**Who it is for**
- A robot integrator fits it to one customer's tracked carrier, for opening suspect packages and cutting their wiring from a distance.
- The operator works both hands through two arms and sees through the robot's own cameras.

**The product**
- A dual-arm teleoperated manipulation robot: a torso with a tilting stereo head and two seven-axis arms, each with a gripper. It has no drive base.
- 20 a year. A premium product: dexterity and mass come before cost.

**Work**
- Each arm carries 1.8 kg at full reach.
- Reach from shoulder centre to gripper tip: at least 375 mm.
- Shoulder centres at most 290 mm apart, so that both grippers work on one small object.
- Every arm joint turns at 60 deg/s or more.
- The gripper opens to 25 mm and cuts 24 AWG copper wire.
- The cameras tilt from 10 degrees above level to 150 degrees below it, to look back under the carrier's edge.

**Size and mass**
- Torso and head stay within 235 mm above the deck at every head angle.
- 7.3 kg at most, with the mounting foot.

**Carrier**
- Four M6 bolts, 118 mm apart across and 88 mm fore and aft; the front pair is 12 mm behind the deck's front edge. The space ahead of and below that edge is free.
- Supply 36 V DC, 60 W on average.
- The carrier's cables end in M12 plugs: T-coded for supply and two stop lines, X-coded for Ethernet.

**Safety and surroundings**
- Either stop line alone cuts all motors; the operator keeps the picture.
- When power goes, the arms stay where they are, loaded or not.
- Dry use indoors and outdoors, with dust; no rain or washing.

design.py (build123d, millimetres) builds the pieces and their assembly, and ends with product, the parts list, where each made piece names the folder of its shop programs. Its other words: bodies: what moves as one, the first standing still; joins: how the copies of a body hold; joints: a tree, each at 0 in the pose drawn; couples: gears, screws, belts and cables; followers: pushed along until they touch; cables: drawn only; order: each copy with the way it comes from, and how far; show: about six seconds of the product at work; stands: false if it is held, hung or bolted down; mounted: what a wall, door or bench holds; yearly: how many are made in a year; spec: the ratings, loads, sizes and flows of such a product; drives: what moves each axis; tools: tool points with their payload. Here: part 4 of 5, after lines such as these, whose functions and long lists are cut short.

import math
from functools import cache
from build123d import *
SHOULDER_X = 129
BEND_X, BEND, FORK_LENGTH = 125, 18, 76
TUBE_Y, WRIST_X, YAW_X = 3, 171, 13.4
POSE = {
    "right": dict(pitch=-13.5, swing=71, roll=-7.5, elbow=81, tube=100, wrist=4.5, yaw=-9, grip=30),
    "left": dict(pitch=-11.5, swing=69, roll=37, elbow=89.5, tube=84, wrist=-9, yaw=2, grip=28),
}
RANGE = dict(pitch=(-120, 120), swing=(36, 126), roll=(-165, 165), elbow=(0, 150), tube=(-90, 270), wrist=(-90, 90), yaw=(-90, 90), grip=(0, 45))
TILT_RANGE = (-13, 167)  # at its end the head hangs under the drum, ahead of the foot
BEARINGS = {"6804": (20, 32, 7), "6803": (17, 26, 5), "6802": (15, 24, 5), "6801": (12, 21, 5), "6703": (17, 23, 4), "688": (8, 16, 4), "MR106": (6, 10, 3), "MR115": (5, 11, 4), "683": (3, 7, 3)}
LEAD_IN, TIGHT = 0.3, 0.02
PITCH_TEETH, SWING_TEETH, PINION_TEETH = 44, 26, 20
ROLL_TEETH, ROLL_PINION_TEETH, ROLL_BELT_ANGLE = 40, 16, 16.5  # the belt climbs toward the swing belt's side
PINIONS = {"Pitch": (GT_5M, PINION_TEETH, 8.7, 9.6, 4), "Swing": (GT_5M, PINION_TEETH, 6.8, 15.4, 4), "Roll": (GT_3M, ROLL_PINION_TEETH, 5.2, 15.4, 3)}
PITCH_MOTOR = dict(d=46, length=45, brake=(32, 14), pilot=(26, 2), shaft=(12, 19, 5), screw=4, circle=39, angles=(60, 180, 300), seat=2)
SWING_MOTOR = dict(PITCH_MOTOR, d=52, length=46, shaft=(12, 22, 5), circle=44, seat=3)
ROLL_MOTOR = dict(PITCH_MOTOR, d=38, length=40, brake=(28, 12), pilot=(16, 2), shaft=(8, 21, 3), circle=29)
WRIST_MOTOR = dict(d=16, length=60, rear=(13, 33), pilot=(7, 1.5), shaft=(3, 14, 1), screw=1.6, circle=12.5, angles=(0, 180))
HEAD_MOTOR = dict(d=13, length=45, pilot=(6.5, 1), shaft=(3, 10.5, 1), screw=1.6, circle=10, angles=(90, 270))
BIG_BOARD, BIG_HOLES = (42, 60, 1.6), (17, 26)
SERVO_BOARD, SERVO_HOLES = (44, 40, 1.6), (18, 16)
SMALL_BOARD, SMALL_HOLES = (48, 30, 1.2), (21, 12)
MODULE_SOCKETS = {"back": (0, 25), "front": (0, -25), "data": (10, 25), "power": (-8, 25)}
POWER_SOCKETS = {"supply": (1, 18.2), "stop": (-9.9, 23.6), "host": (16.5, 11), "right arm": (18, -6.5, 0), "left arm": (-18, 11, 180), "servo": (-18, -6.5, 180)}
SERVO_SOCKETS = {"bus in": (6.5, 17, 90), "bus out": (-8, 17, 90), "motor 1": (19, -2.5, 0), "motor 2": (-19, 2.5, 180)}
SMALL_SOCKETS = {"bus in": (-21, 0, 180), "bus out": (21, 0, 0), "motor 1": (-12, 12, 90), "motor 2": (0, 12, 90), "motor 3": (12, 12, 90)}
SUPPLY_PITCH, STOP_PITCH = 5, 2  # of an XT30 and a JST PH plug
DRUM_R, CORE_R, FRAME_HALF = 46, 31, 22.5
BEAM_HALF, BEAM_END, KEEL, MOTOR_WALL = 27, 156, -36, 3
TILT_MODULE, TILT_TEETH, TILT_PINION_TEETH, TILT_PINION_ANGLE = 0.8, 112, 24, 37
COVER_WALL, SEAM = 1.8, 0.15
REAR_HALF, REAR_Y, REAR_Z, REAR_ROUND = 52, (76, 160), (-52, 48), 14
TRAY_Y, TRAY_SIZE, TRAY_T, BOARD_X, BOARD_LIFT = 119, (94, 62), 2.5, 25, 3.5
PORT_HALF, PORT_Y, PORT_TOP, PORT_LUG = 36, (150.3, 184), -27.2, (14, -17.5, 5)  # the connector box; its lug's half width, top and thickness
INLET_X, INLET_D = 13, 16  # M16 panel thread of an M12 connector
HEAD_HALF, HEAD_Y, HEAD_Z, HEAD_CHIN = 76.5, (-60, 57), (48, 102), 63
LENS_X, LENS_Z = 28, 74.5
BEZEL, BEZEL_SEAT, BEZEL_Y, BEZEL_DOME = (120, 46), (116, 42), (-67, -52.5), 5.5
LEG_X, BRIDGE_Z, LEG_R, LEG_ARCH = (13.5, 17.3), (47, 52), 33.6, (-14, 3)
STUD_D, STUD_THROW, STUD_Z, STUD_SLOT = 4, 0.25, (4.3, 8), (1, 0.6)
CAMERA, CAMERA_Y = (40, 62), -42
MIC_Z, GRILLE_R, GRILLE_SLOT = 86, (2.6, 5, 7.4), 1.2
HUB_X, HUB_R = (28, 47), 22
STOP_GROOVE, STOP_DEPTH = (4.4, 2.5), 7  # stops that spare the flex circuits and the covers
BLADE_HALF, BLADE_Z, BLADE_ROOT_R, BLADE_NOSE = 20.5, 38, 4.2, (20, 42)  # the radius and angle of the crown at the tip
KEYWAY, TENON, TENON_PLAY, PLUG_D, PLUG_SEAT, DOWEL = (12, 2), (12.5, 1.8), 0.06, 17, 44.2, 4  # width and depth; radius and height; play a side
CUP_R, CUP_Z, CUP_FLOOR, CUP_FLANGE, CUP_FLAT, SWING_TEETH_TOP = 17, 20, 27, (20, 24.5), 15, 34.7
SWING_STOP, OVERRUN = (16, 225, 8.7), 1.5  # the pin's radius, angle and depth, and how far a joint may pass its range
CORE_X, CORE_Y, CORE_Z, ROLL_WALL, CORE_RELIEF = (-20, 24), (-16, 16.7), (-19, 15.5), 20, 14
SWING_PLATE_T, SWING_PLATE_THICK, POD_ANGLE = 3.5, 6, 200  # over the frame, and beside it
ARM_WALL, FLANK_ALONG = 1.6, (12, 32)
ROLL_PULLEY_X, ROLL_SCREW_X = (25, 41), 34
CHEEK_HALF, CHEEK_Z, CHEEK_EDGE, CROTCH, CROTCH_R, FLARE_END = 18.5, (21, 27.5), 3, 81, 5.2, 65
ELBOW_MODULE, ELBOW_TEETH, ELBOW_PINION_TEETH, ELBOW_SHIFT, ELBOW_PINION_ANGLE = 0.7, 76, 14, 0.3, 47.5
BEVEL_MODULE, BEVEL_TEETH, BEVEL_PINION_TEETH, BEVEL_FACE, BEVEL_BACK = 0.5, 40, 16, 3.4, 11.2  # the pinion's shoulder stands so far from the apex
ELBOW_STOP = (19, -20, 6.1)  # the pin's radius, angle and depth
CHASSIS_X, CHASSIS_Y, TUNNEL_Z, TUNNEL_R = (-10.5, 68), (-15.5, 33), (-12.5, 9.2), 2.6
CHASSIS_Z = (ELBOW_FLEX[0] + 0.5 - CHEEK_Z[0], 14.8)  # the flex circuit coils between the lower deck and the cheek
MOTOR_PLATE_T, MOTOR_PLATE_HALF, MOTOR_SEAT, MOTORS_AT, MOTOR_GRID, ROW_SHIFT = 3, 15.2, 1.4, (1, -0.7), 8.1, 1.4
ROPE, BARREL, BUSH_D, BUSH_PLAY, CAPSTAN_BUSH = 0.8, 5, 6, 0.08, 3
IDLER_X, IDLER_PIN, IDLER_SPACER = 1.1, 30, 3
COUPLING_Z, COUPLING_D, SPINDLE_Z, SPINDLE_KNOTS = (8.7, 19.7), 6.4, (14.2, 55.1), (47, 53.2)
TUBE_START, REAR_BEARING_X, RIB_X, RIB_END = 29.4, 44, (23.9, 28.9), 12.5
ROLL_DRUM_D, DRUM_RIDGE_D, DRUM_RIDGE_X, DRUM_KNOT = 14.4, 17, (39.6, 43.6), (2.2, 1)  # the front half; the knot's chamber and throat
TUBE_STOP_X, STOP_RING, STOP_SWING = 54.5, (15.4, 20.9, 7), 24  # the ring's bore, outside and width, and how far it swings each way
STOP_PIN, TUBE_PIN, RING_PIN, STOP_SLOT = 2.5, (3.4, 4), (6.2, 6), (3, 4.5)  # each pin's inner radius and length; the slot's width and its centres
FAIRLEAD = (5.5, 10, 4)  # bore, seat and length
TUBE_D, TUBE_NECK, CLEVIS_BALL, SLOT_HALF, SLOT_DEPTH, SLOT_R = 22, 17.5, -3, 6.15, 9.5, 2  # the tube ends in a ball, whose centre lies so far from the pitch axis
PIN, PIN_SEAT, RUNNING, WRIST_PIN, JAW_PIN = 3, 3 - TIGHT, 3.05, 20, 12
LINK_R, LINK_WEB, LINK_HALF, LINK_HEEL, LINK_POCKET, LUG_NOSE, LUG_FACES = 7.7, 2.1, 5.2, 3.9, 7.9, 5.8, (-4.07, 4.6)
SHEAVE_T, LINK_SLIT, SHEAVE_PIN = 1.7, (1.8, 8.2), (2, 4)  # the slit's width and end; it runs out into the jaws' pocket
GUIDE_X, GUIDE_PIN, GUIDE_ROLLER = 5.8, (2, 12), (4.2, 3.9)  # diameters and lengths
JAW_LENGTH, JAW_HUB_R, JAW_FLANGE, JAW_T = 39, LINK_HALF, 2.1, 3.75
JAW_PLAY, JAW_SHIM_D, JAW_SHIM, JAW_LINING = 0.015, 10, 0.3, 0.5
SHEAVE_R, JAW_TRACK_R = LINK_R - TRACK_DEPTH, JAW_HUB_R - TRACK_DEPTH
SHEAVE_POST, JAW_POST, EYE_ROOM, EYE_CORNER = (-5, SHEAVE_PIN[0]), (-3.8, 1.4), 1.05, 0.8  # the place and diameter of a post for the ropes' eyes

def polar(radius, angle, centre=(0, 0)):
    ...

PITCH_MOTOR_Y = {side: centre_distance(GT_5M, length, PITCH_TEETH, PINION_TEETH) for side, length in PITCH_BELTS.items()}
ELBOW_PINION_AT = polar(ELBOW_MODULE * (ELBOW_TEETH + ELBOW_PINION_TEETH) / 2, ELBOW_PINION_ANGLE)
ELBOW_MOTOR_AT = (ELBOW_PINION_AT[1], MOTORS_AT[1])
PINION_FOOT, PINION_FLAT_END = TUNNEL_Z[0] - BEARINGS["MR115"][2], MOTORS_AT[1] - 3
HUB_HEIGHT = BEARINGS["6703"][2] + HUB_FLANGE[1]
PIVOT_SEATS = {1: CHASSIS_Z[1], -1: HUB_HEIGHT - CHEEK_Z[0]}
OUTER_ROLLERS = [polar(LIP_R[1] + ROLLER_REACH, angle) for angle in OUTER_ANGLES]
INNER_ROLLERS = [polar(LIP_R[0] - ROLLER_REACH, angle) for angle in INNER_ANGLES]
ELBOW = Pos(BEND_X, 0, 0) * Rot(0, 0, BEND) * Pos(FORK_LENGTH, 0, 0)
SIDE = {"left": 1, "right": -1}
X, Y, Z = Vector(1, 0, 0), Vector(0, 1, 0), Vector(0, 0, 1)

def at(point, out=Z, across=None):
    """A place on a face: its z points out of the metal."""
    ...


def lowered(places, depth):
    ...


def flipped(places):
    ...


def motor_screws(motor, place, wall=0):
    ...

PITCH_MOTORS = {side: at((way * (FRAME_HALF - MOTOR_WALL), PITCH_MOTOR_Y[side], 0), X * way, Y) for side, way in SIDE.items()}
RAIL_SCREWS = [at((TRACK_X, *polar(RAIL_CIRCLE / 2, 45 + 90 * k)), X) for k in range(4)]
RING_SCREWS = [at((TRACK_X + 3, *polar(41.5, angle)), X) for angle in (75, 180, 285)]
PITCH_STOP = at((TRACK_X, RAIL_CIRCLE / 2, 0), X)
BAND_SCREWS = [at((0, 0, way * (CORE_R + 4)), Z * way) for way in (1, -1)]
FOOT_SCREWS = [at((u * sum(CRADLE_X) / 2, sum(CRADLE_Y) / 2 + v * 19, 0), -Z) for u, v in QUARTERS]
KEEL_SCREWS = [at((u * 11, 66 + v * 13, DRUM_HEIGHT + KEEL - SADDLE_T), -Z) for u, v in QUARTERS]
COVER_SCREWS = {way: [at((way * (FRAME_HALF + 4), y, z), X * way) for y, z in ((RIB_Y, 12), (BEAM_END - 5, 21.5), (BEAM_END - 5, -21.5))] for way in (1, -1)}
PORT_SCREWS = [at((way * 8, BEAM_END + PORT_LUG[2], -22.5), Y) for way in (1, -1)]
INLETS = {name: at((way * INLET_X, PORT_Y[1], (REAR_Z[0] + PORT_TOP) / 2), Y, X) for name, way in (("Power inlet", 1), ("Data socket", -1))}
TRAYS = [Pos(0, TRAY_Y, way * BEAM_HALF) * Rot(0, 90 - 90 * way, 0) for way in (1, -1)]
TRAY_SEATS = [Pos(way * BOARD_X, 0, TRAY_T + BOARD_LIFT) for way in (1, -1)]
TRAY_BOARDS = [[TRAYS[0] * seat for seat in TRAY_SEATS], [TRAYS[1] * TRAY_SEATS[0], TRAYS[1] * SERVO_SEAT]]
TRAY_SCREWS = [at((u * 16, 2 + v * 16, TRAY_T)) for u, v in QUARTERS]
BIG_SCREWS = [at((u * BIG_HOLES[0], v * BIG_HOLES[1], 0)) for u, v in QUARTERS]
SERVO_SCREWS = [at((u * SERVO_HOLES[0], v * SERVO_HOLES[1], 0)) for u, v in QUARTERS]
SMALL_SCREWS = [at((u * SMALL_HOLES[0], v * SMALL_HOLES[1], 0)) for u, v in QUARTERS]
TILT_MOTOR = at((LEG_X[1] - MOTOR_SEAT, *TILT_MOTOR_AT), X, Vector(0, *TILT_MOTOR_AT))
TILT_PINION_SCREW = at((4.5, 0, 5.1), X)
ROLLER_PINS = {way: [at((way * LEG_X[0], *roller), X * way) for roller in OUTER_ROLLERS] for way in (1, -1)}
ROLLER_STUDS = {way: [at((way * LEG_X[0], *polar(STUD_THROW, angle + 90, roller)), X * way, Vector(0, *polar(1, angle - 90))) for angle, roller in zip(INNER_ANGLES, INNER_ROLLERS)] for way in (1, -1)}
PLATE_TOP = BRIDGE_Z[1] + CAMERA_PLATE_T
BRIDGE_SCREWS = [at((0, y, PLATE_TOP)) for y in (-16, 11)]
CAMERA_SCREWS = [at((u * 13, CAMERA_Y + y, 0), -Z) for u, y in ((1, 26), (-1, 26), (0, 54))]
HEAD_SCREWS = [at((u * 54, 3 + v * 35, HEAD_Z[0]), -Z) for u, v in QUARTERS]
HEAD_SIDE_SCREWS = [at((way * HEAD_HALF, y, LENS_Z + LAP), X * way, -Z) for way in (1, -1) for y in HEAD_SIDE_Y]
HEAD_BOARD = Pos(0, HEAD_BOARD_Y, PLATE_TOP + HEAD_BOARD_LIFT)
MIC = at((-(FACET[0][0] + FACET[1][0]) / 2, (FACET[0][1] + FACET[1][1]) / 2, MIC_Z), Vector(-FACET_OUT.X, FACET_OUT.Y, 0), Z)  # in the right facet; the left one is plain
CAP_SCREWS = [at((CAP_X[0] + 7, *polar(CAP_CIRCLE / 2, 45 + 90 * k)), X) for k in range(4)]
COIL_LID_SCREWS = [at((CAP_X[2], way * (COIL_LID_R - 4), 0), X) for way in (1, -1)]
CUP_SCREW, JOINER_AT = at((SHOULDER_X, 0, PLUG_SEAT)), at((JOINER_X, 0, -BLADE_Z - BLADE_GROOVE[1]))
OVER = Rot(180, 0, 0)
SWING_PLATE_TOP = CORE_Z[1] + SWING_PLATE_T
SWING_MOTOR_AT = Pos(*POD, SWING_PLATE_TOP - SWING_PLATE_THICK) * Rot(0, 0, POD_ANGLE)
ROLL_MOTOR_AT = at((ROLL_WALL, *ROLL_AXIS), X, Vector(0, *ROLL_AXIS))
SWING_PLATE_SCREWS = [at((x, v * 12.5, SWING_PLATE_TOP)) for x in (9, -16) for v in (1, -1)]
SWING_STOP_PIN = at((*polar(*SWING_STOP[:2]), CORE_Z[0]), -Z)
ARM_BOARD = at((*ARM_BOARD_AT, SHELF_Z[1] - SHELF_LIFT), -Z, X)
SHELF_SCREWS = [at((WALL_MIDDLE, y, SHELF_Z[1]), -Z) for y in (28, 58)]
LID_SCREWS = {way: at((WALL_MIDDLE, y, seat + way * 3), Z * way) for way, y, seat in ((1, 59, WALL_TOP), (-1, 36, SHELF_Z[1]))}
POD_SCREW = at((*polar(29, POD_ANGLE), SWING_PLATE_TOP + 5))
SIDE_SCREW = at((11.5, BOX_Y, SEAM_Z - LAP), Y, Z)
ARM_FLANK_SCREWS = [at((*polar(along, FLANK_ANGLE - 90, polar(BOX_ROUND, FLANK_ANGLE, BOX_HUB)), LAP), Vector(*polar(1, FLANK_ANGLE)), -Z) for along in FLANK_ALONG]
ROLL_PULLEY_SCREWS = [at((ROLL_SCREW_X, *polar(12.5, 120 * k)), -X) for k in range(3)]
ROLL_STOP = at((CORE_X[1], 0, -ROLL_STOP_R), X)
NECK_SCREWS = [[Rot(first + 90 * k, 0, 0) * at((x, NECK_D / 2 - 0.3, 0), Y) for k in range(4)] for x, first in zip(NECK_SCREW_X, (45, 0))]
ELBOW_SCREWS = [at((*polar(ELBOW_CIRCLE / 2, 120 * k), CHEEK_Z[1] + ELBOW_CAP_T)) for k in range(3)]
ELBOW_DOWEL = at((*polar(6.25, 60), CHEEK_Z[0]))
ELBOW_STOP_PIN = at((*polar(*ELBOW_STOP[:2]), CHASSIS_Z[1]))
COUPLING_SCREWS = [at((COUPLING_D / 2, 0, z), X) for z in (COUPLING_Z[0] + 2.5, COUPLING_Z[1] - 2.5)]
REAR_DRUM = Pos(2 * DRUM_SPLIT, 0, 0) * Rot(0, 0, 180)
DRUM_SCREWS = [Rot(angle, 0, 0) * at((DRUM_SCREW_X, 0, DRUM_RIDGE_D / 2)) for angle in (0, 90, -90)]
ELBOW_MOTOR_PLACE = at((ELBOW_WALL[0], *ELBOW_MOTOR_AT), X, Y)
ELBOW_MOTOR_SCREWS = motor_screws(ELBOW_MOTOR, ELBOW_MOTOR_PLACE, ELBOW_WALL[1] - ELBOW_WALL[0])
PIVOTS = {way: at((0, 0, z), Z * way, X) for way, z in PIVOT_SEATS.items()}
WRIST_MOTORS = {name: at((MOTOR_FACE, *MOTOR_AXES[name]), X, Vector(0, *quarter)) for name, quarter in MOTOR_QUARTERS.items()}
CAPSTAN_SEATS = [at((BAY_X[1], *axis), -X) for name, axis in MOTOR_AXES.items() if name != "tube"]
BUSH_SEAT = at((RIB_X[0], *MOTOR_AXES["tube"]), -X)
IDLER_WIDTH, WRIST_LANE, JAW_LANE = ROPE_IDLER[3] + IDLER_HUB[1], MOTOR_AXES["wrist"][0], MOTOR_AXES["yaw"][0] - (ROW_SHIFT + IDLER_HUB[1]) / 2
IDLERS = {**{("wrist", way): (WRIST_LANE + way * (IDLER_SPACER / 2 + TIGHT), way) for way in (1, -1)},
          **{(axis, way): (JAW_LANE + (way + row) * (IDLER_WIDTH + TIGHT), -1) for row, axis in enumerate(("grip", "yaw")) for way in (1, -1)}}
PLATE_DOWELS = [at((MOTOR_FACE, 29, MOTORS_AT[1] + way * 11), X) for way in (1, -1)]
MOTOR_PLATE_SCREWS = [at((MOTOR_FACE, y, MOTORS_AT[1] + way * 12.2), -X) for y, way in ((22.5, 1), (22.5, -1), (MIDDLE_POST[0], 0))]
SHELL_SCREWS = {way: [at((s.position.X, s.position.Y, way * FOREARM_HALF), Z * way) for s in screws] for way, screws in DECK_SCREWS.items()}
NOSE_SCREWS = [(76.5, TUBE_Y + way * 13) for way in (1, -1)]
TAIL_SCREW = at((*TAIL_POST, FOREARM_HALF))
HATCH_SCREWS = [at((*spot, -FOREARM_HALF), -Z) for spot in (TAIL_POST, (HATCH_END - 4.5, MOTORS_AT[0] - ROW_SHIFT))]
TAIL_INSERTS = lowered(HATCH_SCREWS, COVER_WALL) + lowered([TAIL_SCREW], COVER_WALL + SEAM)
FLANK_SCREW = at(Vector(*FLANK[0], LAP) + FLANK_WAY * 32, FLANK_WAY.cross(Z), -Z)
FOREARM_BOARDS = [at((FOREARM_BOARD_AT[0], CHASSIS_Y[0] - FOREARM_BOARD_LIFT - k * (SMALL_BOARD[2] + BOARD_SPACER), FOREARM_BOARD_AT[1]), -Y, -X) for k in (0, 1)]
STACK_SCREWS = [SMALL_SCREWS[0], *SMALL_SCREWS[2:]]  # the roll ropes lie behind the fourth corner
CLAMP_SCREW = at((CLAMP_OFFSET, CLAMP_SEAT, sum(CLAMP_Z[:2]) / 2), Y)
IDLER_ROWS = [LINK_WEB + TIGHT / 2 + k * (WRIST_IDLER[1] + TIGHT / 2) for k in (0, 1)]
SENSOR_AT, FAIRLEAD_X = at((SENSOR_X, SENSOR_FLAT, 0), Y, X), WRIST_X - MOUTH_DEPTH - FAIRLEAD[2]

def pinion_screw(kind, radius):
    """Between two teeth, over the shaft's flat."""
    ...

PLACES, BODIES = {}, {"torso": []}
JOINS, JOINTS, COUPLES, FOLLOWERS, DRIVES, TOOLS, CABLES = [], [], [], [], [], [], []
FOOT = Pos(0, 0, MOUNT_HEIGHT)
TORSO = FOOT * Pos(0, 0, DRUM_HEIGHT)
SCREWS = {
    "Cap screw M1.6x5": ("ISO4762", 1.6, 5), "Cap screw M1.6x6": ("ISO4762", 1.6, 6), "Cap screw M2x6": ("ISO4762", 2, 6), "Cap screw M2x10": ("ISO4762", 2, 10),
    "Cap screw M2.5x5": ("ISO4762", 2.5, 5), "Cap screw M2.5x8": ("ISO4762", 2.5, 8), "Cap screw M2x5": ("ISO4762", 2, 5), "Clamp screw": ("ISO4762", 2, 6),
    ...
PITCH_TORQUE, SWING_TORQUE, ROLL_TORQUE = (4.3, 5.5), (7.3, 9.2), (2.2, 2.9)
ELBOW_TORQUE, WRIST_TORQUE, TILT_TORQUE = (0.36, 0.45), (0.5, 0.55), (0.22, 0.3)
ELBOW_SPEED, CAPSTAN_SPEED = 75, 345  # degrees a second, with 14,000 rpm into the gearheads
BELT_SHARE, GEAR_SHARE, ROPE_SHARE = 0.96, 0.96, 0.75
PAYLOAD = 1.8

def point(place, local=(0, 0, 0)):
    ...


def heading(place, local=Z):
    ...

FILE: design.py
class Bench:
    """Fits copies to bodies, and keeps the order in which they go on."""

    def __init__(self):
        self.steps = []

    def put(self, name, body, place, way=Z, travel=30, **how):
        """One copy, which comes from a direction of its own place."""
        copy = self.add(name, body, place)
        self.steps.append({"put": [copy], **(how or {"from": heading(place, way), "travel": travel})})
        return copy

    def add(self, name, body, place):
        PLACES.setdefault(name, []).append(place)
        copy = f"{name}-{len(PLACES[name])}"
        BODIES.setdefault(body, []).append(copy)
        return copy

    def each(self, name, body, frame, places, travel=None):
        """Screws and the like, each along its own axis."""
        return [self.put(name, body, frame * place, Z, travel or SCREWS[name][2] + 2) for place in places]

    def pair(self, names, bodies, places, way, travel):
        """The two parts of a bought unit."""
        pair = [self.add(*each) for each in zip(names, bodies, places)]
        self.steps.append({"put": pair, "from": heading(places[0], way), "travel": travel})
        return pair

    def bearing(self, number, outer, inner, place, way, housing, travel=30, join="press"):
        rings = self.pair([f"Bearing {number} outer ring", f"Bearing {number} inner ring"], [outer, inner], [place, place], way, travel)
        JOINS.append([rings[0], housing, join])
        return rings[1]

    def motor(self, kind, body, name, place, turn=0, travel=60):
        case, shaft = self.pair([f"{kind} motor", f"{kind} motor shaft"], [body, f"{name} motor"], [place, place * Rot(0, 0, turn)], -Z, travel)
        hinge(f"{name} motor", body, f"{name} motor", place)
        return case, shaft

    def aside(self, name, bench):
        self.steps.append({"group": name, "steps": bench.steps})

    def bring(self, name, frame, way=Z, travel=30):
        self.steps.append({"put": [f"@{name}"], "from": heading(frame, way), "travel": travel})

    def take(self, name, bench, frame, way=Z, travel=30):
        """A group that is built aside, and put on at once."""
        self.aside(name, bench)
        self.bring(name, frame, way, travel)


def hinge(name, on, moves, place, way=Z, travel=None):
    JOINTS.append({"name": name, "type": "hinge", "on": on, "moves": moves, "at": point(place), "axis": heading(place, way), **({"range": list(travel)} if travel else {})})


def drive(joint, motor, torque, ratio, share, speed, between, stages=(), **how):
    rated, peak = (round(t * abs(ratio) * share, 2) for t in torque)
    DRIVES.append({"joint": joint, "by": list(motor), "rated": rated, "peak": peak, "speed": speed, "brake": how.pop("brake", False), **({"with": how.pop("beside")} if "beside" in how else {})})
    COUPLES.extend(stages or [{"follows": f"{joint} motor", "drive": joint, **({"between": between} if between else {}), **({} if "belt" in how else {"ratio": ratio}), **how}])


def meshed(bearing, teeth, pinion):
    """How far a pinion is turned from the line of centres, when that line stands at this bearing from a tooth of the wheel."""
    return 180 + (bearing * teeth / 360 + 0.5) * 360 / pinion

def links(side):
    """The frame of each link of an arm."""
    angle, way = POSE[side], SIDE[side]
    frames = {"torso": TORSO * (Rot(180, 0, 0) if way > 0 else Rot(0, 0, 180))}
    frames["shoulder"] = frames["torso"] * Rot(angle["pitch"], 0, 0)
    frames["upper arm"] = frames["shoulder"] * Pos(SHOULDER_X, 0, 0) * Rot(0, 0, angle["swing"])
    frames["elbow link"] = frames["upper arm"] * Rot(angle["roll"], 0, 0)
    frames["fork"] = frames["elbow link"] * ELBOW
    frames["forearm"] = frames["fork"] * Rot(0, 0, angle["elbow"] - BEND)
    frames["tube"] = frames["forearm"] * Pos(0, TUBE_Y, 0) * Rot(angle["tube"], 0, 0)
    frames["clevis"] = frames["tube"] * Pos(WRIST_X, 0, 0)
    frames["wrist"] = frames["clevis"] * Rot(0, 0, angle["wrist"])
    frames["fixed jaw"] = frames["wrist"] * Pos(YAW_X, 0, 0) * Rot(90, 0, 0) * Rot(0, 0, angle["yaw"])
    frames["moving jaw"] = frames["fixed jaw"] * Rot(0, 0, angle["grip"])
    return frames


def along_x(x, y=0, z=0, way=1):
    return at((x, y, z), X * way, Y)


def fit_board(bench, name, body, place, screws, screw, thickness):
    bench.put(name, body, place, Z, 25)
    bench.each(screw, body, place, lowered(screws, -thickness))


def clinch(bench, name, body, sheet, place, screws, length):
    """Standoffs that are pressed into a sheet from its far side."""
    JOINS.extend([bench.put(name, body, place * screw, -Z, length + 2), sheet, "press"] for screw in lowered(screws, length))


def melt_in(bench, body, cover, frame, places, name="Insert M2"):
    """Heat-set inserts; melted in"""
    JOINS.extend([insert, cover, "press"] for insert in bench.each(name, body, frame, places, 8))


def fit_belt_motor(bench, kind, motor, body, name, place, travel=60):
    """A gearmotor in its slots, with its pinion."""
    pair, screw = bench.motor(kind, body, name, place, travel=travel), PINIONS[kind][4]
    bench.each("Button screw M4x8", body, place, motor_screws(motor, Pos(), motor["seat"]))
    pinion = bench.put(f"{kind} pinion", f"{name} motor", place, Z, 25)
    bench.each(f"Set screw M{screw}x{screw}", f"{name} motor", place, [pinion_screw(kind, motor["shaft"][2] + screw)], 3 * screw)
    return pair, pinion


def fit_gripper(side, frames):
    """Each rope has a spliced eye, which goes over its post before the sheave's pin and the jaws' shims are in."""
    bench, jaws, wrist, body = Bench(), Bench(), frames["wrist"], f"{side} wrist"
    link, on_pin = bench.put("Pitch link", body, wrist), lambda y: wrist * at((YAW_X, y, 0), Y, Z)
    JOINS.append([bench.put("Guide pin", body, wrist * Pos(GUIDE_X, 0, -GUIDE_PIN[1] / 2), Z, 12), link, "glue"])
    bench.put("Pitch sheave", body, wrist, -X, 15)
    JOINS.append([bench.put("Sheave pin", body, wrist * Pos(SHEAVE_POST[0], 0, -SHEAVE_PIN[1] / 2), Z, 8), link, "glue"])
    shim = JAW_T + TIGHT / 2
    bench.put("Wave washer", body, on_pin(shim + JAW_SHIM + TIGHT / 2), X, 12)  # presses the cutter's blades together
    bench.put("Jaw washer", body, on_pin(shim), X, 15)
    fixed, mate = jaws.put("Jaw", f"{side} fixed jaw", frames["fixed jaw"] * OVER), Bench()
    JOINS.append([jaws.put("Jaw lining", f"{side} fixed jaw", frames["fixed jaw"] * OVER, -Y, 5), fixed, "glue"])
    moving = mate.put("Jaw", f"{side} moving jaw", frames["moving jaw"])
    JOINS.append([mate.put("Jaw lining", f"{side} moving jaw", frames["moving jaw"], -Y, 5), moving, "glue"])
    jaws.take(f"{side} moving jaw with its lining", mate, frames["moving jaw"], Z, 8)
    bench.take(f"{side} jaws", jaws, wrist, X, 15)
    bench.put("Jaw washer", body, on_pin(-shim - JAW_SHIM), X, 15)
    JOINS.append([bench.put("Jaw pin", body, on_pin(-JAW_PIN / 2), Z, 16), link, "press"])
    for turn in (Pos(), OVER):
        bench.put("Guide roller", body, wrist * turn * Pos(GUIDE_X, 0, LINK_WEB + 2 * TIGHT), Z, 6)  # the clevis keeps it on
    TOOLS.append({"on": fixed, "at": point(frames["fixed jaw"], (JAW_LENGTH - 3, 0, 0)), "payload_kg": PAYLOAD})
    return bench


def fit_tube(side, frames, chassis):
    """All that is pressed goes on at the bench, with the tube on an anvil. Then both bearings slide into the chassis, where they are bonded."""
    bench, body, frame, clevis, nose = Bench(), f"{side} tube", frames["tube"], frames["clevis"], frames["forearm"] * Pos(0, TUBE_Y, 0)
    tube = bench.put("Forearm tube", body, frame)
    pressed = [bench.put("Rope fairlead", body, frame * seat, Z, travel) for seat, travel in ((along_x(TUBE_START + FAIRLEAD[2], way=-1), 8), (along_x(FAIRLEAD_X), 35))]
    pressed.append(finger := bench.put("Tube stop pin", body, frame * Pos(TUBE_STOP_X, 0, TUBE_PIN[0]), Z, 6))
    JOINS.append([bench.put("Accelerometer", body, frame * SENSOR_AT, Z, 5), tube, "glue"])

    def bearing(number, x):
        outer, inner = bench.pair([f"Bearing {number} outer ring", f"Bearing {number} inner ring"], [f"{side} forearm", body], [nose * along_x(x)] * 2, -Z, 40)
        JOINS.extend([[outer, chassis, "glue"], [inner, tube, "press"]])

    bearing("6802", CHASSIS_X[1] - BEARINGS["6802"][2])
    stop = bench.put("Tube stop ring", f"{side} stop ring", nose, -X, 30)
    bearing("6801", REAR_BEARING_X)
    bench.take(f"{side} gripper", fit_gripper(side, frames), clevis, X, 25)
    for turn in (Pos(), OVER):
        for row in IDLER_ROWS:
            bench.put("Wrist idler", body, clevis * turn * Pos(0, 0, row), path=[heading(clevis, -1.5 * X), heading(clevis, 25 * Y)])
    pressed.append(bench.put("Wrist pin", body, clevis * Pos(0, 0, -WRIST_PIN / 2), Z, TUBE_D + 2))
    JOINS.extend([part, tube, "press"] for part in pressed)
    return bench, stop, finger


def fit_forearm(side, frames):
    bench, motors, body, frame, fork = Bench(), Bench(), f"{side} forearm", frames["forearm"], frames["fork"]
    chassis = bench.put("Forearm chassis", body, frame)
    for name, seats, travel in (("Spindle bush", [BUSH_SEAT], 60), ("Capstan bush", CAPSTAN_SEATS, 12)):
        JOINS.extend([bush, chassis, "press"] for bush in bench.each(name, body, frame, seats, travel))
    JOINS.append([bench.put("Elbow stop pin", body, frame * lowered([ELBOW_STOP_PIN], ELBOW_STOP[2])[0], Z, 12), chassis, "press"])

    # The elbow's motor lies along the forearm, and turns the pinion's shaft through a bevel pair. Both pinions slide into their bearings by hand, and are bonded there.
    link, rotor, shaft = f"{side} elbow link", f"{side} elbow motor", f"{side} elbow pinion"
    turn = ELBOW_PINION_ANGLE + meshed(POSE[side]["elbow"] - BEND + ELBOW_PINION_ANGLE, ELBOW_TEETH, ELBOW_PINION_TEETH)
    spur, bevel, upright = ELBOW_TEETH / ELBOW_PINION_TEETH, -BEVEL_TEETH / BEVEL_PINION_TEETH, frame * Pos(*ELBOW_PINION_AT, 0) * Rot(0, 0, turn)
    spin, lying = 180 / BEVEL_PINION_TEETH + bevel * (turn - 180), frame * along_x(ELBOW_PINION_AT[0], *ELBOW_MOTOR_AT)
    rings = [bench.bearing("MR115", body, shaft, upright * Pos(0, 0, PINION_FOOT), Z, chassis, 40, "glue"),
             bench.bearing("688", body, shaft, upright * Pos(0, 0, CHASSIS_Z[1] - BEARINGS["688"][2]), Z, chassis)]
    ring = bench.bearing("MR106", body, rotor, lying * Pos(0, 0, -BEVEL_BACK - BEARINGS["MR106"][2]), -Z, chassis, join="glue")
    motor = bench.motor("Elbow", body, f"{side} elbow", frame * ELBOW_MOTOR_PLACE, spin, 30)
    bench.each("Cap screw M1.6x6", body, frame, ELBOW_MOTOR_SCREWS, 35)
    small = bench.put("Bevel pinion", rotor, lying * Rot(0, 0, spin), path=[heading(frame, 10 * X), heading(frame, 20 * Y)])
    large = bench.put("Bevel wheel", shaft, upright * Pos(0, 0, MOTORS_AT[1]), path=[heading(frame, 5 * X), heading(frame, 25 * Y)])
    pinion = bench.put("Elbow pinion", shaft, upright, Z, 35)
    JOINS.extend([[small, motor[1], "glue"], [ring, small, "glue"], *[[each, pinion, "glue"] for each in (large, *rings)]])
    hinge(shaft, body, shaft, upright)

    # Each hub takes its bearing at the bench, and a sleeve presses that in by its outer ring.
    for name, seat in zip(("upper", "lower"), PIVOTS.values()):
        pivot = Bench()
        hub = pivot.put("Elbow hub", link, fork * seat)
        JOINS.append([pivot.bearing("6703", body, link, frame * seat, -Z, chassis), hub, "press"])
        bench.take(f"{side} {name} elbow hub with its bearing", pivot, frame * seat, Z, 15)
    wheel = bench.put("Elbow gear", link, fork, Z, 15)
    drive(f"{side} elbow", motor, ELBOW_TORQUE, spur * bevel, GEAR_SHARE**2, ELBOW_SPEED, None,
          stages=[{"follows": shaft, "drive": f"{side} elbow", "ratio": spur, "between": [pinion, wheel]}, {"follows": rotor, "drive": shaft, "ratio": bevel, "between": [small, large]}])

    # The idlers are laid in their windows, and their pin is pushed through from the side.
    on_pin = lambda y, way=1: frame * at((IDLER_X, y, MOTORS_AT[1]), Y * way, X)
    for name, y, way in [("Rope idler", *place) for place in IDLERS.values()] + [("Idler spacer", WRIST_LANE - IDLER_SPACER / 2, 1)]:
        bench.put(name, body, on_pin(y, way), -X, 20)
    JOINS.append([bench.put("Idler pin", body, on_pin(CHASSIS_Y[0] + 0.4), -Z, IDLER_PIN + 2), chassis, "glue"])

    # the tube in its two bearings, with its drum and its stop
    rolls, nose, drum = f"{side} tube", frame * Pos(0, TUBE_Y, 0), Bench()
    bench.put("Roll drum", rolls, frames["tube"] * REAR_DRUM, -X, 40)
    drum.put("Roll drum", rolls, frames["tube"])
    proud = (DRUM_RIDGE_D - BEARINGS["6801"][0]) / 2
    drum.each("Set screw M2x2", rolls, frames["tube"], lowered(DRUM_SCREWS, proud + TIGHT - 2))
    bench.take(f"{side} drum with its screws", drum, nose, X, 40)
    tube, stop, finger = fit_tube(side, frames, chassis)
    bench.take(f"{side} tube with its wrist", tube, frames["tube"], X, 40)
    bench.each("Set screw M2x3", rolls, frames["tube"] * REAR_DRUM, lowered(DRUM_SCREWS[:1], (DRUM_RIDGE_D - FAIRLEAD[1]) / 2 - 3.05), 3.5)
    catch = bench.put("Ring stop pin", f"{side} stop ring", nose * at((TUBE_STOP_X, RING_PIN[0], 0), Y), Z, 12)
    JOINS.append([catch, stop, "press"])
    hinge(f"{side} stop ring", body, f"{side} stop ring", nose * Pos(TUBE_STOP_X, 0, 0), X, (-STOP_SWING, STOP_SWING))
    FOLLOWERS.append({"joint": f"{side} stop ring", "between": [catch, finger], "pushed": True})

    # Four gearmotors on one plate: three capstans and the roll spindle.
    # Wrist pitch winds both jaws' ropes on their idlers, so the grip motor follows it as well as the yaw; "with" names one joint
    plate = motors.put("Wrist motor plate", body, frame)
    JOINS.extend([dowel, plate, "press"] for dowel in motors.each("Plate dowel", body, frame, PLATE_DOWELS, 8))
    rope, flat = (BARREL + ROPE) / 2, WRIST_MOTOR["shaft"][2] + 2
    radii = dict(tube=(ROLL_DRUM_D + ROPE) / 2, wrist=SHEAVE_R + ROPE / 2, yaw=JAW_TRACK_R + ROPE / 2, grip=JAW_TRACK_R + ROPE / 2)
    for axis, local in WRIST_MOTORS.items():
        name, place = f"{side} {axis}", frame * local
        motor, rotor = motors.motor("Wrist", body, name, place, travel=20), f"{name} motor"
        motors.each("Cap screw M1.6x5", body, frame, motor_screws(WRIST_MOTOR, local, MOTOR_SEAT))
        if axis == "tube":
            motors.put("Shaft coupling", rotor, place, Z, 10)
            motors.put("Roll spindle", rotor, place, Z, 10)
            motors.each("Set screw M2x2", rotor, place, lowered(COUPLING_SCREWS, COUPLING_D / 2 - flat))
        else:
            clamp, hub = Bench(), motors.put("Clamp hub", rotor, place, Z, 12)
            JOINS.extend([[hub, motor[1], "glue"], [clamp.put("Capstan clamp", rotor, place), hub, "clamp"]])
            clamp.each("Clamp screw", rotor, place, [CLAMP_SCREW])
            motors.take(f"{name} clamp", clamp, place, Z, 14)
            JOINS.append([motors.put("Capstan", rotor, place, Z, 12), motor[1], "glue"])
        beside = dict(yaw="wrist", grip="yaw").get(axis)
        drive(name, motor, WRIST_TORQUE, round(radii[axis] / rope, 3), ROPE_SHARE, round(CAPSTAN_SPEED * rope / radii[axis]), None, cable=True, **({"beside": f"{side} {beside}"} if beside else {}))
    bench.take(f"{side} wrist motors", motors, frame, -X, 70)
    bench.each("Cap screw M2.5x8", body, frame, MOTOR_PLATE_SCREWS, WRIST_MOTOR["length"] + 10)

    inner, outer = (frame * place for place in FOREARM_BOARDS)
    bench.put("Wrist servo board", body, inner, Z, 25)
    bench.each("Board spacer", body, inner, lowered(STACK_SCREWS, -SMALL_BOARD[2]), 10)
    fit_board(bench, "Wrist servo board", body, outer, STACK_SCREWS, "Cap screw M2x10", SMALL_BOARD[2])
    up, half = -SIDE[side], Bench()
    names = {up: f"{side.title()} forearm top", -up: f"{side.title()} forearm bottom"}
    melt_in(half, body, half.put(names[-1], body, frame), frame, TAIL_INSERTS + lowered([FLANK_SCREW], COVER_WALL + SEAM))
    bench.take(f"{side} shell with its inserts", half, frame, -Z, 45)
    bench.each("Sunk screw M2.5x6", body, frame, SHELL_SCREWS[-1])
    bench.put(names[1], body, frame, Z, 30)
    bench.each("Sunk screw M2.5x10", body, frame, SHELL_SCREWS[1])
    bench.put("Tail hatch", body, frame, -Z, 8)
    bench.each("Sunk screw M2x6", body, frame, [TAIL_SCREW, FLANK_SCREW, *HATCH_SCREWS])
    bench.each("Nose screw", body, frame, [at((x, y, -up * 2.2), -Z * up) for x, y in NOSE_SCREWS], 20)
    return bench


def fit_elbow_link(side, frames):
    """The forearm comes first: its flex circuit is plugged in and coiled round the hub before its shells are shut. The tail is laid in the fork's groove,
    the guard is glued over it on its rails, and the tail is drawn on through the neck as the forearm slides between the cheeks."""
    bench, body, frame, fork = Bench(), f"{side} elbow link", frames["elbow link"], frames["fork"]
    bench.aside(f"{side} forearm", fit_forearm(side, frames))
    link = bench.put("Elbow fork", body, frame)
    JOINS.append([bench.put("Flex guard", body, fork, (X + Z).normalized(), 10), link, "glue"])
    bench.put("Elbow neck", body, frame, -X, 25)
    bench.each("Sunk screw M3x6", body, frame, NECK_SCREWS[1])
    bench.bring(f"{side} forearm", fork, X, 90)
    bench.put("Elbow dowel", body, fork * ELBOW_DOWEL * Pos(0, 0, PIVOT_SEATS[1] + HUB_HEIGHT - CHEEK_Z[0]), Z, 14)  # takes the gear's torque; hub and cap keep it in
    for flip, screw in ((Pos(), "Sunk screw M3x16"), (OVER, "Sunk screw M3x14")):
        bench.put("Elbow cap", body, fork * flip, Z, 15)
        bench.each(screw, body, fork * flip, ELBOW_SCREWS)
    return bench


def fit_upper_arm(side, frames):
    """With the lower arm: its flex circuit is threaded through the roll shaft, and both are plugged in before the covers go on."""
    bench, shaft, plate, shelf, body, frame = Bench(), Bench(), Bench(), Bench(), f"{side} upper arm", frames["upper arm"]
    link, shoulder, centre = f"{side} elbow link", f"{side} shoulder", frames["shoulder"] * Pos(SHOULDER_X, 0, 0)
    block = bench.put("Upper arm frame", body, frame)
    rings = [bench.bearing("6803", body, link, frame * place, -Z, block) for place in (along_x(CORE_X[0]), along_x(CORE_X[1], way=-1))]
    for name, seat, depth in (("Roll stop pin", ROLL_STOP, STOP_DEPTH), ("Swing stop pin", SWING_STOP_PIN, SWING_STOP[2])):
        JOINS.extend([pin, block, "press"] for pin in bench.each(name, body, frame, lowered([seat], depth), 12))

    motor, pinion = fit_belt_motor(bench, "Roll", ROLL_MOTOR, body, f"{side} roll", frame * ROLL_MOTOR_AT)
    spindle = shaft.put("Roll shaft", link, frames["elbow link"])
    pulley = shaft.put("Roll pulley", link, frames["elbow link"], -X, 70)
    shaft.each("Cap screw M3x12", link, frames["elbow link"], ROLL_PULLEY_SCREWS, 20)
    bench.take(f"{side} roll shaft", shaft, frame, X, 60)
    JOINS.extend([ring, spindle, "press"] for ring in rings)
    bench.put("Shaft nut", link, frames["elbow link"] * along_x(CORE_X[0], way=-1), Z, 10)
    belt = bench.put("Roll belt", body, frame * along_x(ROLL_PULLEY_X[0] + 0.4) * Rot(0, 0, ROLL_BELT_ANGLE), in_place="wound")
    drive(f"{side} roll", motor, ROLL_TORQUE, ROLL_TEETH / ROLL_PINION_TEETH, BELT_SHARE, 150, [pinion, pulley], belt=belt, brake=True)

    sheet, seat = shelf.put("Board shelf", body, frame), frame * ARM_BOARD
    clinch(shelf, "Standoff M2.5x4", body, sheet, seat, SERVO_SCREWS, 4)
    JOINS.append([shelf.put("Thin heat pad", body, seat, Z, 10), sheet, "glue"])
    fit_board(shelf, "Shoulder servo board", body, seat, SERVO_SCREWS, "Cap screw M2.5x5", SERVO_BOARD[2])
    bench.take(f"{side} shelf", shelf, frame, -Z, 15)
    bench.each("Sunk screw M2x6", body, frame, SHELF_SCREWS)

    bracket = plate.put("Swing motor plate", body, frame)
    motor, pinion = fit_belt_motor(plate, "Swing", SWING_MOTOR, body, f"{side} swing", frame * SWING_MOTOR_AT)
    bench.take(f"{side} swing motor unit", plate, frame, Z, 80)
    pins = [bench.put("Trunnion", body, frame * flip * Pos(0, 0, SWING_PLATE_TOP), Z, 15) for flip in (OVER, Pos())]
    JOINS.append([pins[1], bracket, "press"])
    bench.each("Sunk screw M3x8", body, frame, SWING_PLATE_SCREWS)
    for name, flip, pin in zip(("Pivot cup", "Swing pulley"), (OVER, Pos()), pins):
        cup = Bench()
        pulley = cup.put(name, shoulder, centre * flip)
        ring = cup.bearing("6802", shoulder, body, centre * flip * Pos(0, 0, CUP_Z), -Z, pulley)
        JOINS.extend([[pin, block, "press"], [ring, pin, "press"]])
        bench.take(f"{side} {name.lower()}", cup, frame * flip, Z, 15)
    belt = bench.put("Swing belt", body, frame * Pos(0, 0, CUP_Z) * Rot(0, 0, POD_ANGLE), in_place="wound")
    drive(f"{side} swing", motor, SWING_TORQUE, SWING_TEETH / PINION_TEETH, BELT_SHARE, 120, [pinion, pulley], belt=belt, brake=True)

    bench.take(f"{side} lower arm", fit_elbow_link(side, frames), frames["elbow link"], X, 35)
    bench.each("Sunk screw M3x6", link, frames["elbow link"], NECK_SCREWS[0])
    for way, name, tabs, screw in ((-1, "motor cover", ARM_FLANK_SCREWS, "Cap screw M2x10"), (1, "belt cover", [SIDE_SCREW], "Cap screw M2x6")):
        cover = Bench()
        melt_in(cover, body, cover.put(f"Upper arm {name}", body, frame), frame, lowered(tabs, ARM_WALL + SEAM))
        bench.take(f"{side} {name}", cover, frame, Z * way, 60)
        bench.each(screw, body, frame, [LID_SCREWS[way]], 18)
    bench.each("Cap screw M3x10", body, frame, [POD_SCREW], 30)
    bench.each("Sunk screw M2x6", body, frame, [SIDE_SCREW, *ARM_FLANK_SCREWS])
    return bench


def fit_arm(bench, side):
    """The torso's flex circuit hangs out of the axle. It is wound on its spool in the open cap and laid into the slot, and then the lid goes on.
    The upper arm's own flex circuit hangs out past the pivot cup; with the arm swung to its stop, both are plugged into the joiner."""
    frames, angle, body = links(side), POSE[side], f"{side} shoulder"
    shoulder, fork = frames["shoulder"], Bench()
    yoke = fork.put("Shoulder yoke", body, shoulder)
    JOINS.append([fork.put("Flex joiner", body, shoulder * JOINER_AT, Z, 6), yoke, "glue"])
    bench.take(f"{side} yoke with its joiner", fork, shoulder, X, 40)
    bench.each("Cap screw M4x14", body, shoulder, CAP_SCREWS, 30)
    bench.put("Coil lid", body, shoulder, X, 10)
    bench.each("Sunk screw M2x6", body, shoulder, COIL_LID_SCREWS)
    bench.aside(f"{side} arm", fit_upper_arm(side, frames))
    bench.steps.append({"put": [f"@{side} arm"], "path": [heading(shoulder, -Y * (BLADE_HALF + TENON[0] + 2)), heading(shoulder, X * SHOULDER_X)]})
    for flip in (Pos(), OVER):
        bench.each("Sunk screw M6x16", body, shoulder * flip, [CUP_SCREW])
        JOINS.append([bench.put("Pivot plug", body, shoulder * flip * Pos(SHOULDER_X, 0, 0), Z, 6), yoke, "glue"])
    chain = (("pitch", "shoulder", X), ("swing", "upper arm", Z), ("roll", "elbow link", X), ("elbow", "forearm", Z), ("tube", "tube", X), ("wrist", "wrist", Z), ("yaw", "fixed jaw", Z), ("grip", "moving jaw", Z))
    on = "torso"
    for axis, link, way in chain:
        hinge(f"{side} {axis}", on, f"{side} {link}", frames[link] * Pos(HUB_X[1] - 10 if axis == "pitch" else 0, 0, 0), way, [limit - angle[axis] for limit in RANGE[axis]])
        on = f"{side} {link}"

def fit_carriage():
    bench = Bench()
    carriage = bench.put("Head carriage", "head", TORSO)
    for way in (1, -1):
        for name, seats, rollers, join in (("Roller pin", ROLLER_PINS[way], OUTER_ROLLERS, "press"), ("Roller stud", ROLLER_STUDS[way], INNER_ROLLERS, "glue")):
            for pin, roller in zip(bench.each(name, "head", TORSO, seats, 10), rollers):
                JOINS.extend([[pin, carriage, join], [bench.put("Carriage roller", "head", TORSO * along_x(way * (LEG_X[0] + STUD_Z[0]), *roller, way), Z, 8), pin, "press"]])
    turn = meshed(90 + TILT_PINION_ANGLE, TILT_TEETH, TILT_PINION_TEETH)
    place = TORSO * TILT_MOTOR
    motor = bench.pair(["Tilt motor", "Tilt motor shaft"], ["head", "head tilt motor"], [place, place * Rot(0, 0, turn)], -Z, 20)
    hinge("head tilt motor", "head", "head tilt motor", place)
    bench.each("Cap screw M1.6x5", "head", TORSO, motor_screws(HEAD_MOTOR, TILT_MOTOR, MOTOR_SEAT))
    pinion = bench.put("Tilt pinion", "head tilt motor", place * Rot(0, 0, turn), Z, 12)
    bench.each("Set screw M2x3", "head tilt motor", place * Rot(0, 0, turn), [at((HEAD_MOTOR["shaft"][2] + 3, 0, TILT_PINION_SCREW.position.Z), X)])
    hinge("head tilt", "torso", "head", TORSO, X, TILT_RANGE)
    drive("head tilt", motor, TILT_TORQUE, TILT_TEETH / TILT_PINION_TEETH, GEAR_SHARE, 60, [pinion, "Head rail-1"])
    return bench


def fit_head(bench):
    base, cameras, bezel, lid = Bench(), Bench(), Bench(), Bench()
    melt_in(base, "head", base.put("Head lower shell", "head", TORSO), TORSO, lowered(HEAD_SIDE_SCREWS, COVER_WALL + SEAM))
    bench.take("head base", base, TORSO, Z, 40)
    clinch(cameras, "Standoff M2x4", "head", cameras.put("Camera plate", "head", TORSO), TORSO * HEAD_BOARD, SMALL_SCREWS, 4)
    for way in (1, -1):
        cameras.put("Zoom camera", "head", TORSO * Pos(way * LENS_X, 0, PLATE_TOP))
        cameras.each("Sunk screw M2.5x6", "head", TORSO * Pos(way * LENS_X, 0, BRIDGE_Z[1]), CAMERA_SCREWS)
    fit_board(cameras, "Wrist servo board", "head", TORSO * HEAD_BOARD, SMALL_SCREWS, "Cap screw M2x5", SMALL_BOARD[2])
    bench.take("cameras", cameras, TORSO, Z, 40)
    bench.each("Cap screw M3x8", "head", TORSO, BRIDGE_SCREWS)
    rim = bezel.put("Lens bezel", "head", TORSO)
    JOINS.extend([glass, rim, "glue"] for glass in bezel.each("Lens window", "head", TORSO, [at((way * LENS_X, BEZEL_Y[1] - 1.7, LENS_Z), Y) for way in (1, -1)], 5))
    bench.take("bezel", bezel, TORSO, Z, 55)
    shell = lid.put("Head upper shell", "head", TORSO)
    melt_in(lid, "head", shell, TORSO, lowered(HEAD_SCREWS, PLATE_TOP - HEAD_Z[0]), "Heat-set insert")
    JOINS.extend([mic, shell, "glue"] for mic in lid.each("Microphone", "head", TORSO, flipped(lowered([MIC], COVER_WALL)), 6))
    bench.take("head lid", lid, TORSO, Z, 55)
    bench.each("Sunk screw M3x12", "head", TORSO, HEAD_SCREWS)
    bench.each("Sunk screw M2x6", "head", TORSO, HEAD_SIDE_SCREWS)


def fit_robot():
    bench = Bench()
    bench.put("Torso frame", "torso", TORSO)
    bench.put("Drum cover", "torso", TORSO, X, 45)
    bench.each("Cap screw M3x10", "torso", TORSO, BAND_SCREWS, 25)
    bench.take("carriage", fit_carriage(), TORSO, Z, 30)
    motors = {side: fit_belt_motor(bench, "Pitch", PITCH_MOTOR, "torso", f"{side} pitch", TORSO * place, 70) for side, place in PITCH_MOTORS.items()}
    for side, way in SIDE.items():
        end, shoulder, hub, body = TORSO * Rot(0, 90 - 90 * way, 0), links(side)["shoulder"], Bench(), f"{side} shoulder"
        rail = bench.put("Head rail", "torso", end, X, 20)
        bench.each("Sunk screw M4x12", "torso", end, RAIL_SCREWS)
        JOINS.append([bench.put("Pitch stop pin", "torso", end * PITCH_STOP * Pos(0, 0, -8.8), Z, 14), rail, "press"])
        motor, pinion = motors[side]
        pulley = hub.put("Pitch pulley", body, shoulder)
        rings = [hub.bearing("6804", body, "torso", shoulder * along_x(x, way=inward), -Z, pulley) for x, inward in zip(HUB_X, (1, -1))]
        JOINS.extend([ring, rail, "press"] for ring in rings)
        bench.take(f"{side} pitch hub", hub, shoulder, X, 30)
        nut, spool = (bench.put(name, "torso", end * along_x(HUB_X[1]), Z, 10) for name in ("Axle nut", "Coil spool"))
        JOINS.append([spool, nut, "glue"])
        belt = bench.put(f"{side.title()} pitch belt", "torso", TORSO * along_x(way * (HUB_X[0] + 0.5), way=way), in_place="wound")
        drive(f"{side} pitch", motor, PITCH_TORQUE, PITCH_TEETH / PINION_TEETH, BELT_SHARE, 120, [pinion, pulley], belt=belt, brake=True)
        bench.put("Drum ring", "torso", end, X, 30)
        bench.each("Cap screw M2x6", "torso", end, RING_SCREWS, 16)
    for place, seats, names in zip(TRAYS, TRAY_BOARDS, (("Host computer", "Video capture module"), ("Power board", "Shoulder servo board"))):
        tray, boards = Bench(), [(name, TORSO * seat, SERVO_SCREWS if "servo" in name else BIG_SCREWS) for name, seat in zip(names, seats)]
        sheet = tray.put("Board tray", "torso", TORSO * place)
        for (_, seat, screws), square in zip(boards, TRAY_SEATS):
            clinch(tray, "Standoff M2.5x6", "torso", sheet, seat, screws, 6)
            JOINS.append([tray.put("Heat pad", "torso", TORSO * place * square * Pos(0, 2, 0), Z, 10), sheet, "glue"])  # by its own adhesive
        bench.take(f"tray for the {names[0].lower()}", tray, TORSO * place, Z, 15)
        bench.each("Cap screw M3x6", "torso", TORSO * place, TRAY_SCREWS)
        for name, seat, screws in boards:
            fit_board(bench, name, "torso", seat, screws, "Cap screw M2.5x5", BIG_BOARD[2])
    fit_head(bench)
    for side in SIDE:
        fit_arm(bench, side)
    box = Bench()
    box.put("Connector box", "torso", TORSO)
    for name, place in INLETS.items():
        box.put(name, "torso", TORSO * place, Z, 12)
        box.put("Inlet nut", "torso", TORSO * place * Pos(0, 0, -COVER_WALL) * OVER, Z, 35)
    bench.take("connectors", box, TORSO, Y, 20)
    bench.each("Sunk screw M3x12", "torso", TORSO, PORT_SCREWS)
    for side, way in SIDE.items():
        bench.put(f"{side.title()} torso cover", "torso", TORSO, path=[[way * (TRAY_SIZE[0] / 2 + 1), 0, 0], [0, REAR_Y[1] - CORE_R, 0]])
        bench.each("Cap screw M3x10", "torso", TORSO, COVER_SCREWS[way], 36)
    bench.put("Foot cradle", "torso", FOOT, -Z, 40)
    bench.each("Cap screw M5x20", "torso", FOOT, KEEL_SCREWS, 45)
    bench.put("Foot plate", "torso", FOOT, -Z, 10)
    bench.each("Sunk screw M4x12", "torso", FOOT, FOOT_SCREWS)
    return [{"group": "robot", "steps": bench.steps}, {"put": ["@robot"], "from": [0, 0, 1], "travel": 50}]


ORDER = fit_robot()


# ---------------------------------------------------------------- wiring and ropes
FLEX, RIBBON, CORES = (0.4, "#b8741a plastic"), (0.5, "light grey plastic"), {1: "red plastic", -1: "black plastic"}
PAIRS = {1: "orange plastic", -1: "green plastic"}  # Ethernet
# The drives' current limit holds each strand to 190 N, also at a stall. At the wrist it ends in a spliced eye.
# Its knot, at a capstan or the drum, lies behind two dead turns (1.7 on the drum), and takes about half the pull or less.
FIBRE_ROPE = (ROPE, "light grey plastic", f"12-strand UHMWPE rope {ROPE} mm, creep-free grade DM20, pre-stretched, least breaking load 750 N")


def lay(kind, *runs):
    """A cable through runs of (body, frame, corners...), with its corners rounded."""
    corners = [(body, Vector(point(frame, corner))) for body, frame, *local in runs for corner in local]
    through, last = [], len(corners) - 1
    for k, (body, here) in enumerate(corners):
        legs = [here - corners[k - 1][1] if k else None, corners[k + 1][1] - here if k < last else None]
        reach = 0
        if 0 < k < last:
            reach = min(6 * kind[0] * math.tan(math.radians(legs[0].get_angle(legs[1]) / 2)), legs[0].length * (0.9 if k == 1 else 0.48), legs[1].length * (0.9 if k == last - 1 else 0.48))
        for way, leg in zip((-1, 1), legs):
            if leg is not None and (reach > 0.3 or way > 0 or k == last):
                through.append([body, point(Pos(here + leg.normalized() * (way * reach if reach > 0.3 else 0))), [round(v, 3) for v in leg.normalized()]])
    CABLES.append({"d": kind[0], "finish": kind[1], **({"bought": kind[2]} if kind[2:] else {}), "through": through})


def coil(radii, angles, place):
    """Corners on a spiral; place turns (u, v) into a point."""
    count = math.ceil(abs(angles[1] - angles[0]) / 25)
    return [place(*polar(radii[0] + (radii[1] - radii[0]) * k / count, angles[0] + (angles[1] - angles[0]) * k / count)) for k in range(count + 1)]


def upright(board, socket, rise):
    """Out of an upright socket of a large board."""
    return [point(board, (*socket, BIG_BOARD[2] + height)) for height in (0.5, rise)]


def edgewise(board, socket, reach, thickness=BIG_BOARD[2]):
    """Out of a socket at a board's edge."""
    return [point(board, (*polar(length, socket[2], socket), thickness + 1.2)) for length in (0, reach)]


def small_socket(board, name, reach):
    return edgewise(board, SMALL_SOCKETS[name], reach, SMALL_BOARD[2])


def wire_torso():
    (host, video), (power, servo) = TRAY_BOARDS
    torso = lambda *corners: ("torso", TORSO, *corners)
    front, back, data = (MODULE_SOCKETS[name] for name in ("front", "back", "data"))
    inlet, mouth = PORT_Y[1] - 9, PORT_Y[0] - 2
    for k, colour in CORES.items():
        # the supply and the stop lines stay in the connector box as far as their plugs
        supply, stop = (point(power, (POWER_SOCKETS[name][0] - k * pitch / 2, 0, 0))[0] for name, pitch in (("supply", SUPPLY_PITCH), ("stop", STOP_PITCH)))
        x, y = INLET_X + 1.5 * k, 165 - 2 * k
        lay((1.8, colour), torso((x, inlet, -38.2), (x, y, -38.2), (supply, y, -37.2), (supply, mouth, -37.2)))
        lay((1, "yellow plastic"), torso((x, inlet, -41.5), (x, y + 2, -41.5), (stop, y + 2, -41.5), (stop, 159, -41.5), (stop, 152, -37.2), (stop, mouth, -37.2)))
        x, y = k - INLET_X, 144 + k
        lay((1.4, PAIRS[k]), torso((x, inlet, -45), (x, y + 14, -45), (26 + k, y + 14, -45), (26 + k, y, -45), (48.6, y, -45), (48.6, y, 42.5), *upright(host, (data[0], data[1] + k), 7.9)[::-1]))
        lay(RIBBON, torso(*upright(video, (back[0] + 8 + k, back[1]), 7 - k), *upright(host, (back[0] - k, back[1]), 7 - k)[::-1]))
    lay(RIBBON, torso(*upright(power, POWER_SOCKETS["host"], 11), (-48.5, 128, -42), (-48.5, 143, 36), (-38, 146, 39.5), (10, 146, 39.5), *upright(host, MODULE_SOCKETS["power"], 5)[::-1]))
    lay(FLEX, torso(edgewise(power, POWER_SOCKETS["servo"], 1)[0], edgewise(servo, SERVO_SOCKETS["bus in"], 1)[0]))
    left, right = PITCH_MOTOR_Y["left"], PITCH_MOTOR_Y["right"]
    rear = PITCH_MOTOR["length"] + MOTOR_WALL - FRAME_HALF
    lay(RIBBON, torso((-rear, left + 6, -18.5), (-27, left + 6, -19), (-27, 84, -26), (-27, 84, -48.5), (22.5, 91, -48.5), *edgewise(servo, SERVO_SOCKETS["motor 1"], 8)[::-1]))
    lay(RIBBON, torso((rear, right + 6, -18.5), (48.6, right + 6, -18.5), (48.6, 138, -39.5), (32, 148, -37), *edgewise(servo, SERVO_SOCKETS["motor 2"], 10)[::-1]))

    # the cameras' flex circuits with their returns, and that of the bus, roll inside the drum
    head, board = lambda *corners: ("head", TORSO, *corners), HEAD_BOARD
    starts = [upright(video, (front[0] + dx, front[1]), 4) + [(-BOARD_X + dx, 84, 39)] for dx in (8, 7, 0, -1)]
    starts.append(edgewise(servo, SERVO_SOCKETS["bus out"], 5) + [(3, 127, -47.5), (-41, 90, -47.5), (-41, 82, -40), (-41, 83, 26), (-30, 82, 29.5)])
    ends = [[(-34 - k / 2, 24, 62), (-20, 23, 74 + k), (LENS_X, 25, 74 + k), (LENS_X, CAMERA_Y + CAMERA[1], 74 + k)] for k in (0, 1)]
    ends += [[(-35 - k / 2, 27, 62), (-LENS_X, 27, 70 + k), (-LENS_X, CAMERA_Y + CAMERA[1], 70 + k)] for k in (0, 1)] + [small_socket(board, "bus in", 11)[::-1]]
    for k, (start, end) in enumerate(zip(starts, ends)):
        x, y = -9.5 - 0.55 * k, LEG_ARCH[0] + 5.6 - 0.55 * k
        inner, outer = (coil((r, r), angles, lambda y, z: (x, y, z)) for r, angles in ((CORE_R + 0.9, (60, 200)), (CORE_R + 7.5, (200, 115))))
        lay(FLEX, torso(*start, (x, 80, 29.3), (x, 26, 28.8), *inner),
            head(*outer, (-15.4, y, 39), (-15.4, y, 45.6), (-20, y, 45.6), (-22.6 - k / 2, y, 50.8), (-22.6 - k / 2, 26 + k, 50.8), (-31.5, 28 + 2 * k, 50.8), *end))
    lay(RIBBON, head((-27, -28.5, 48.4), (-27, -22, 50.8), (-27, 22, 50.8), (-29.5, 43, 50.8), (-30, 44, 59), (-22, 54.2, 58.5), *small_socket(board, "motor 1", 5.5)[::-1]))
    for k, colour in CORES.items():
        lay((0.8, colour), head(point(MIC, (k, 0, -6.3)), point(MIC, (k, 0, -10)), (-62, -20, MIC_Z + k), (-LENS_X - CAMERA[0] / 2, -15, MIC_Z + k)))
    return {"right": edgewise(power, POWER_SOCKETS["right arm"], 5.5) + [(-48.5, 84, -36), (-48.5, 84, 29.3)],
            "left": edgewise(power, POWER_SOCKETS["left arm"], 6) + [(-1, 130, -42), (44, 84, -42), (44, 84, 29.3)]}
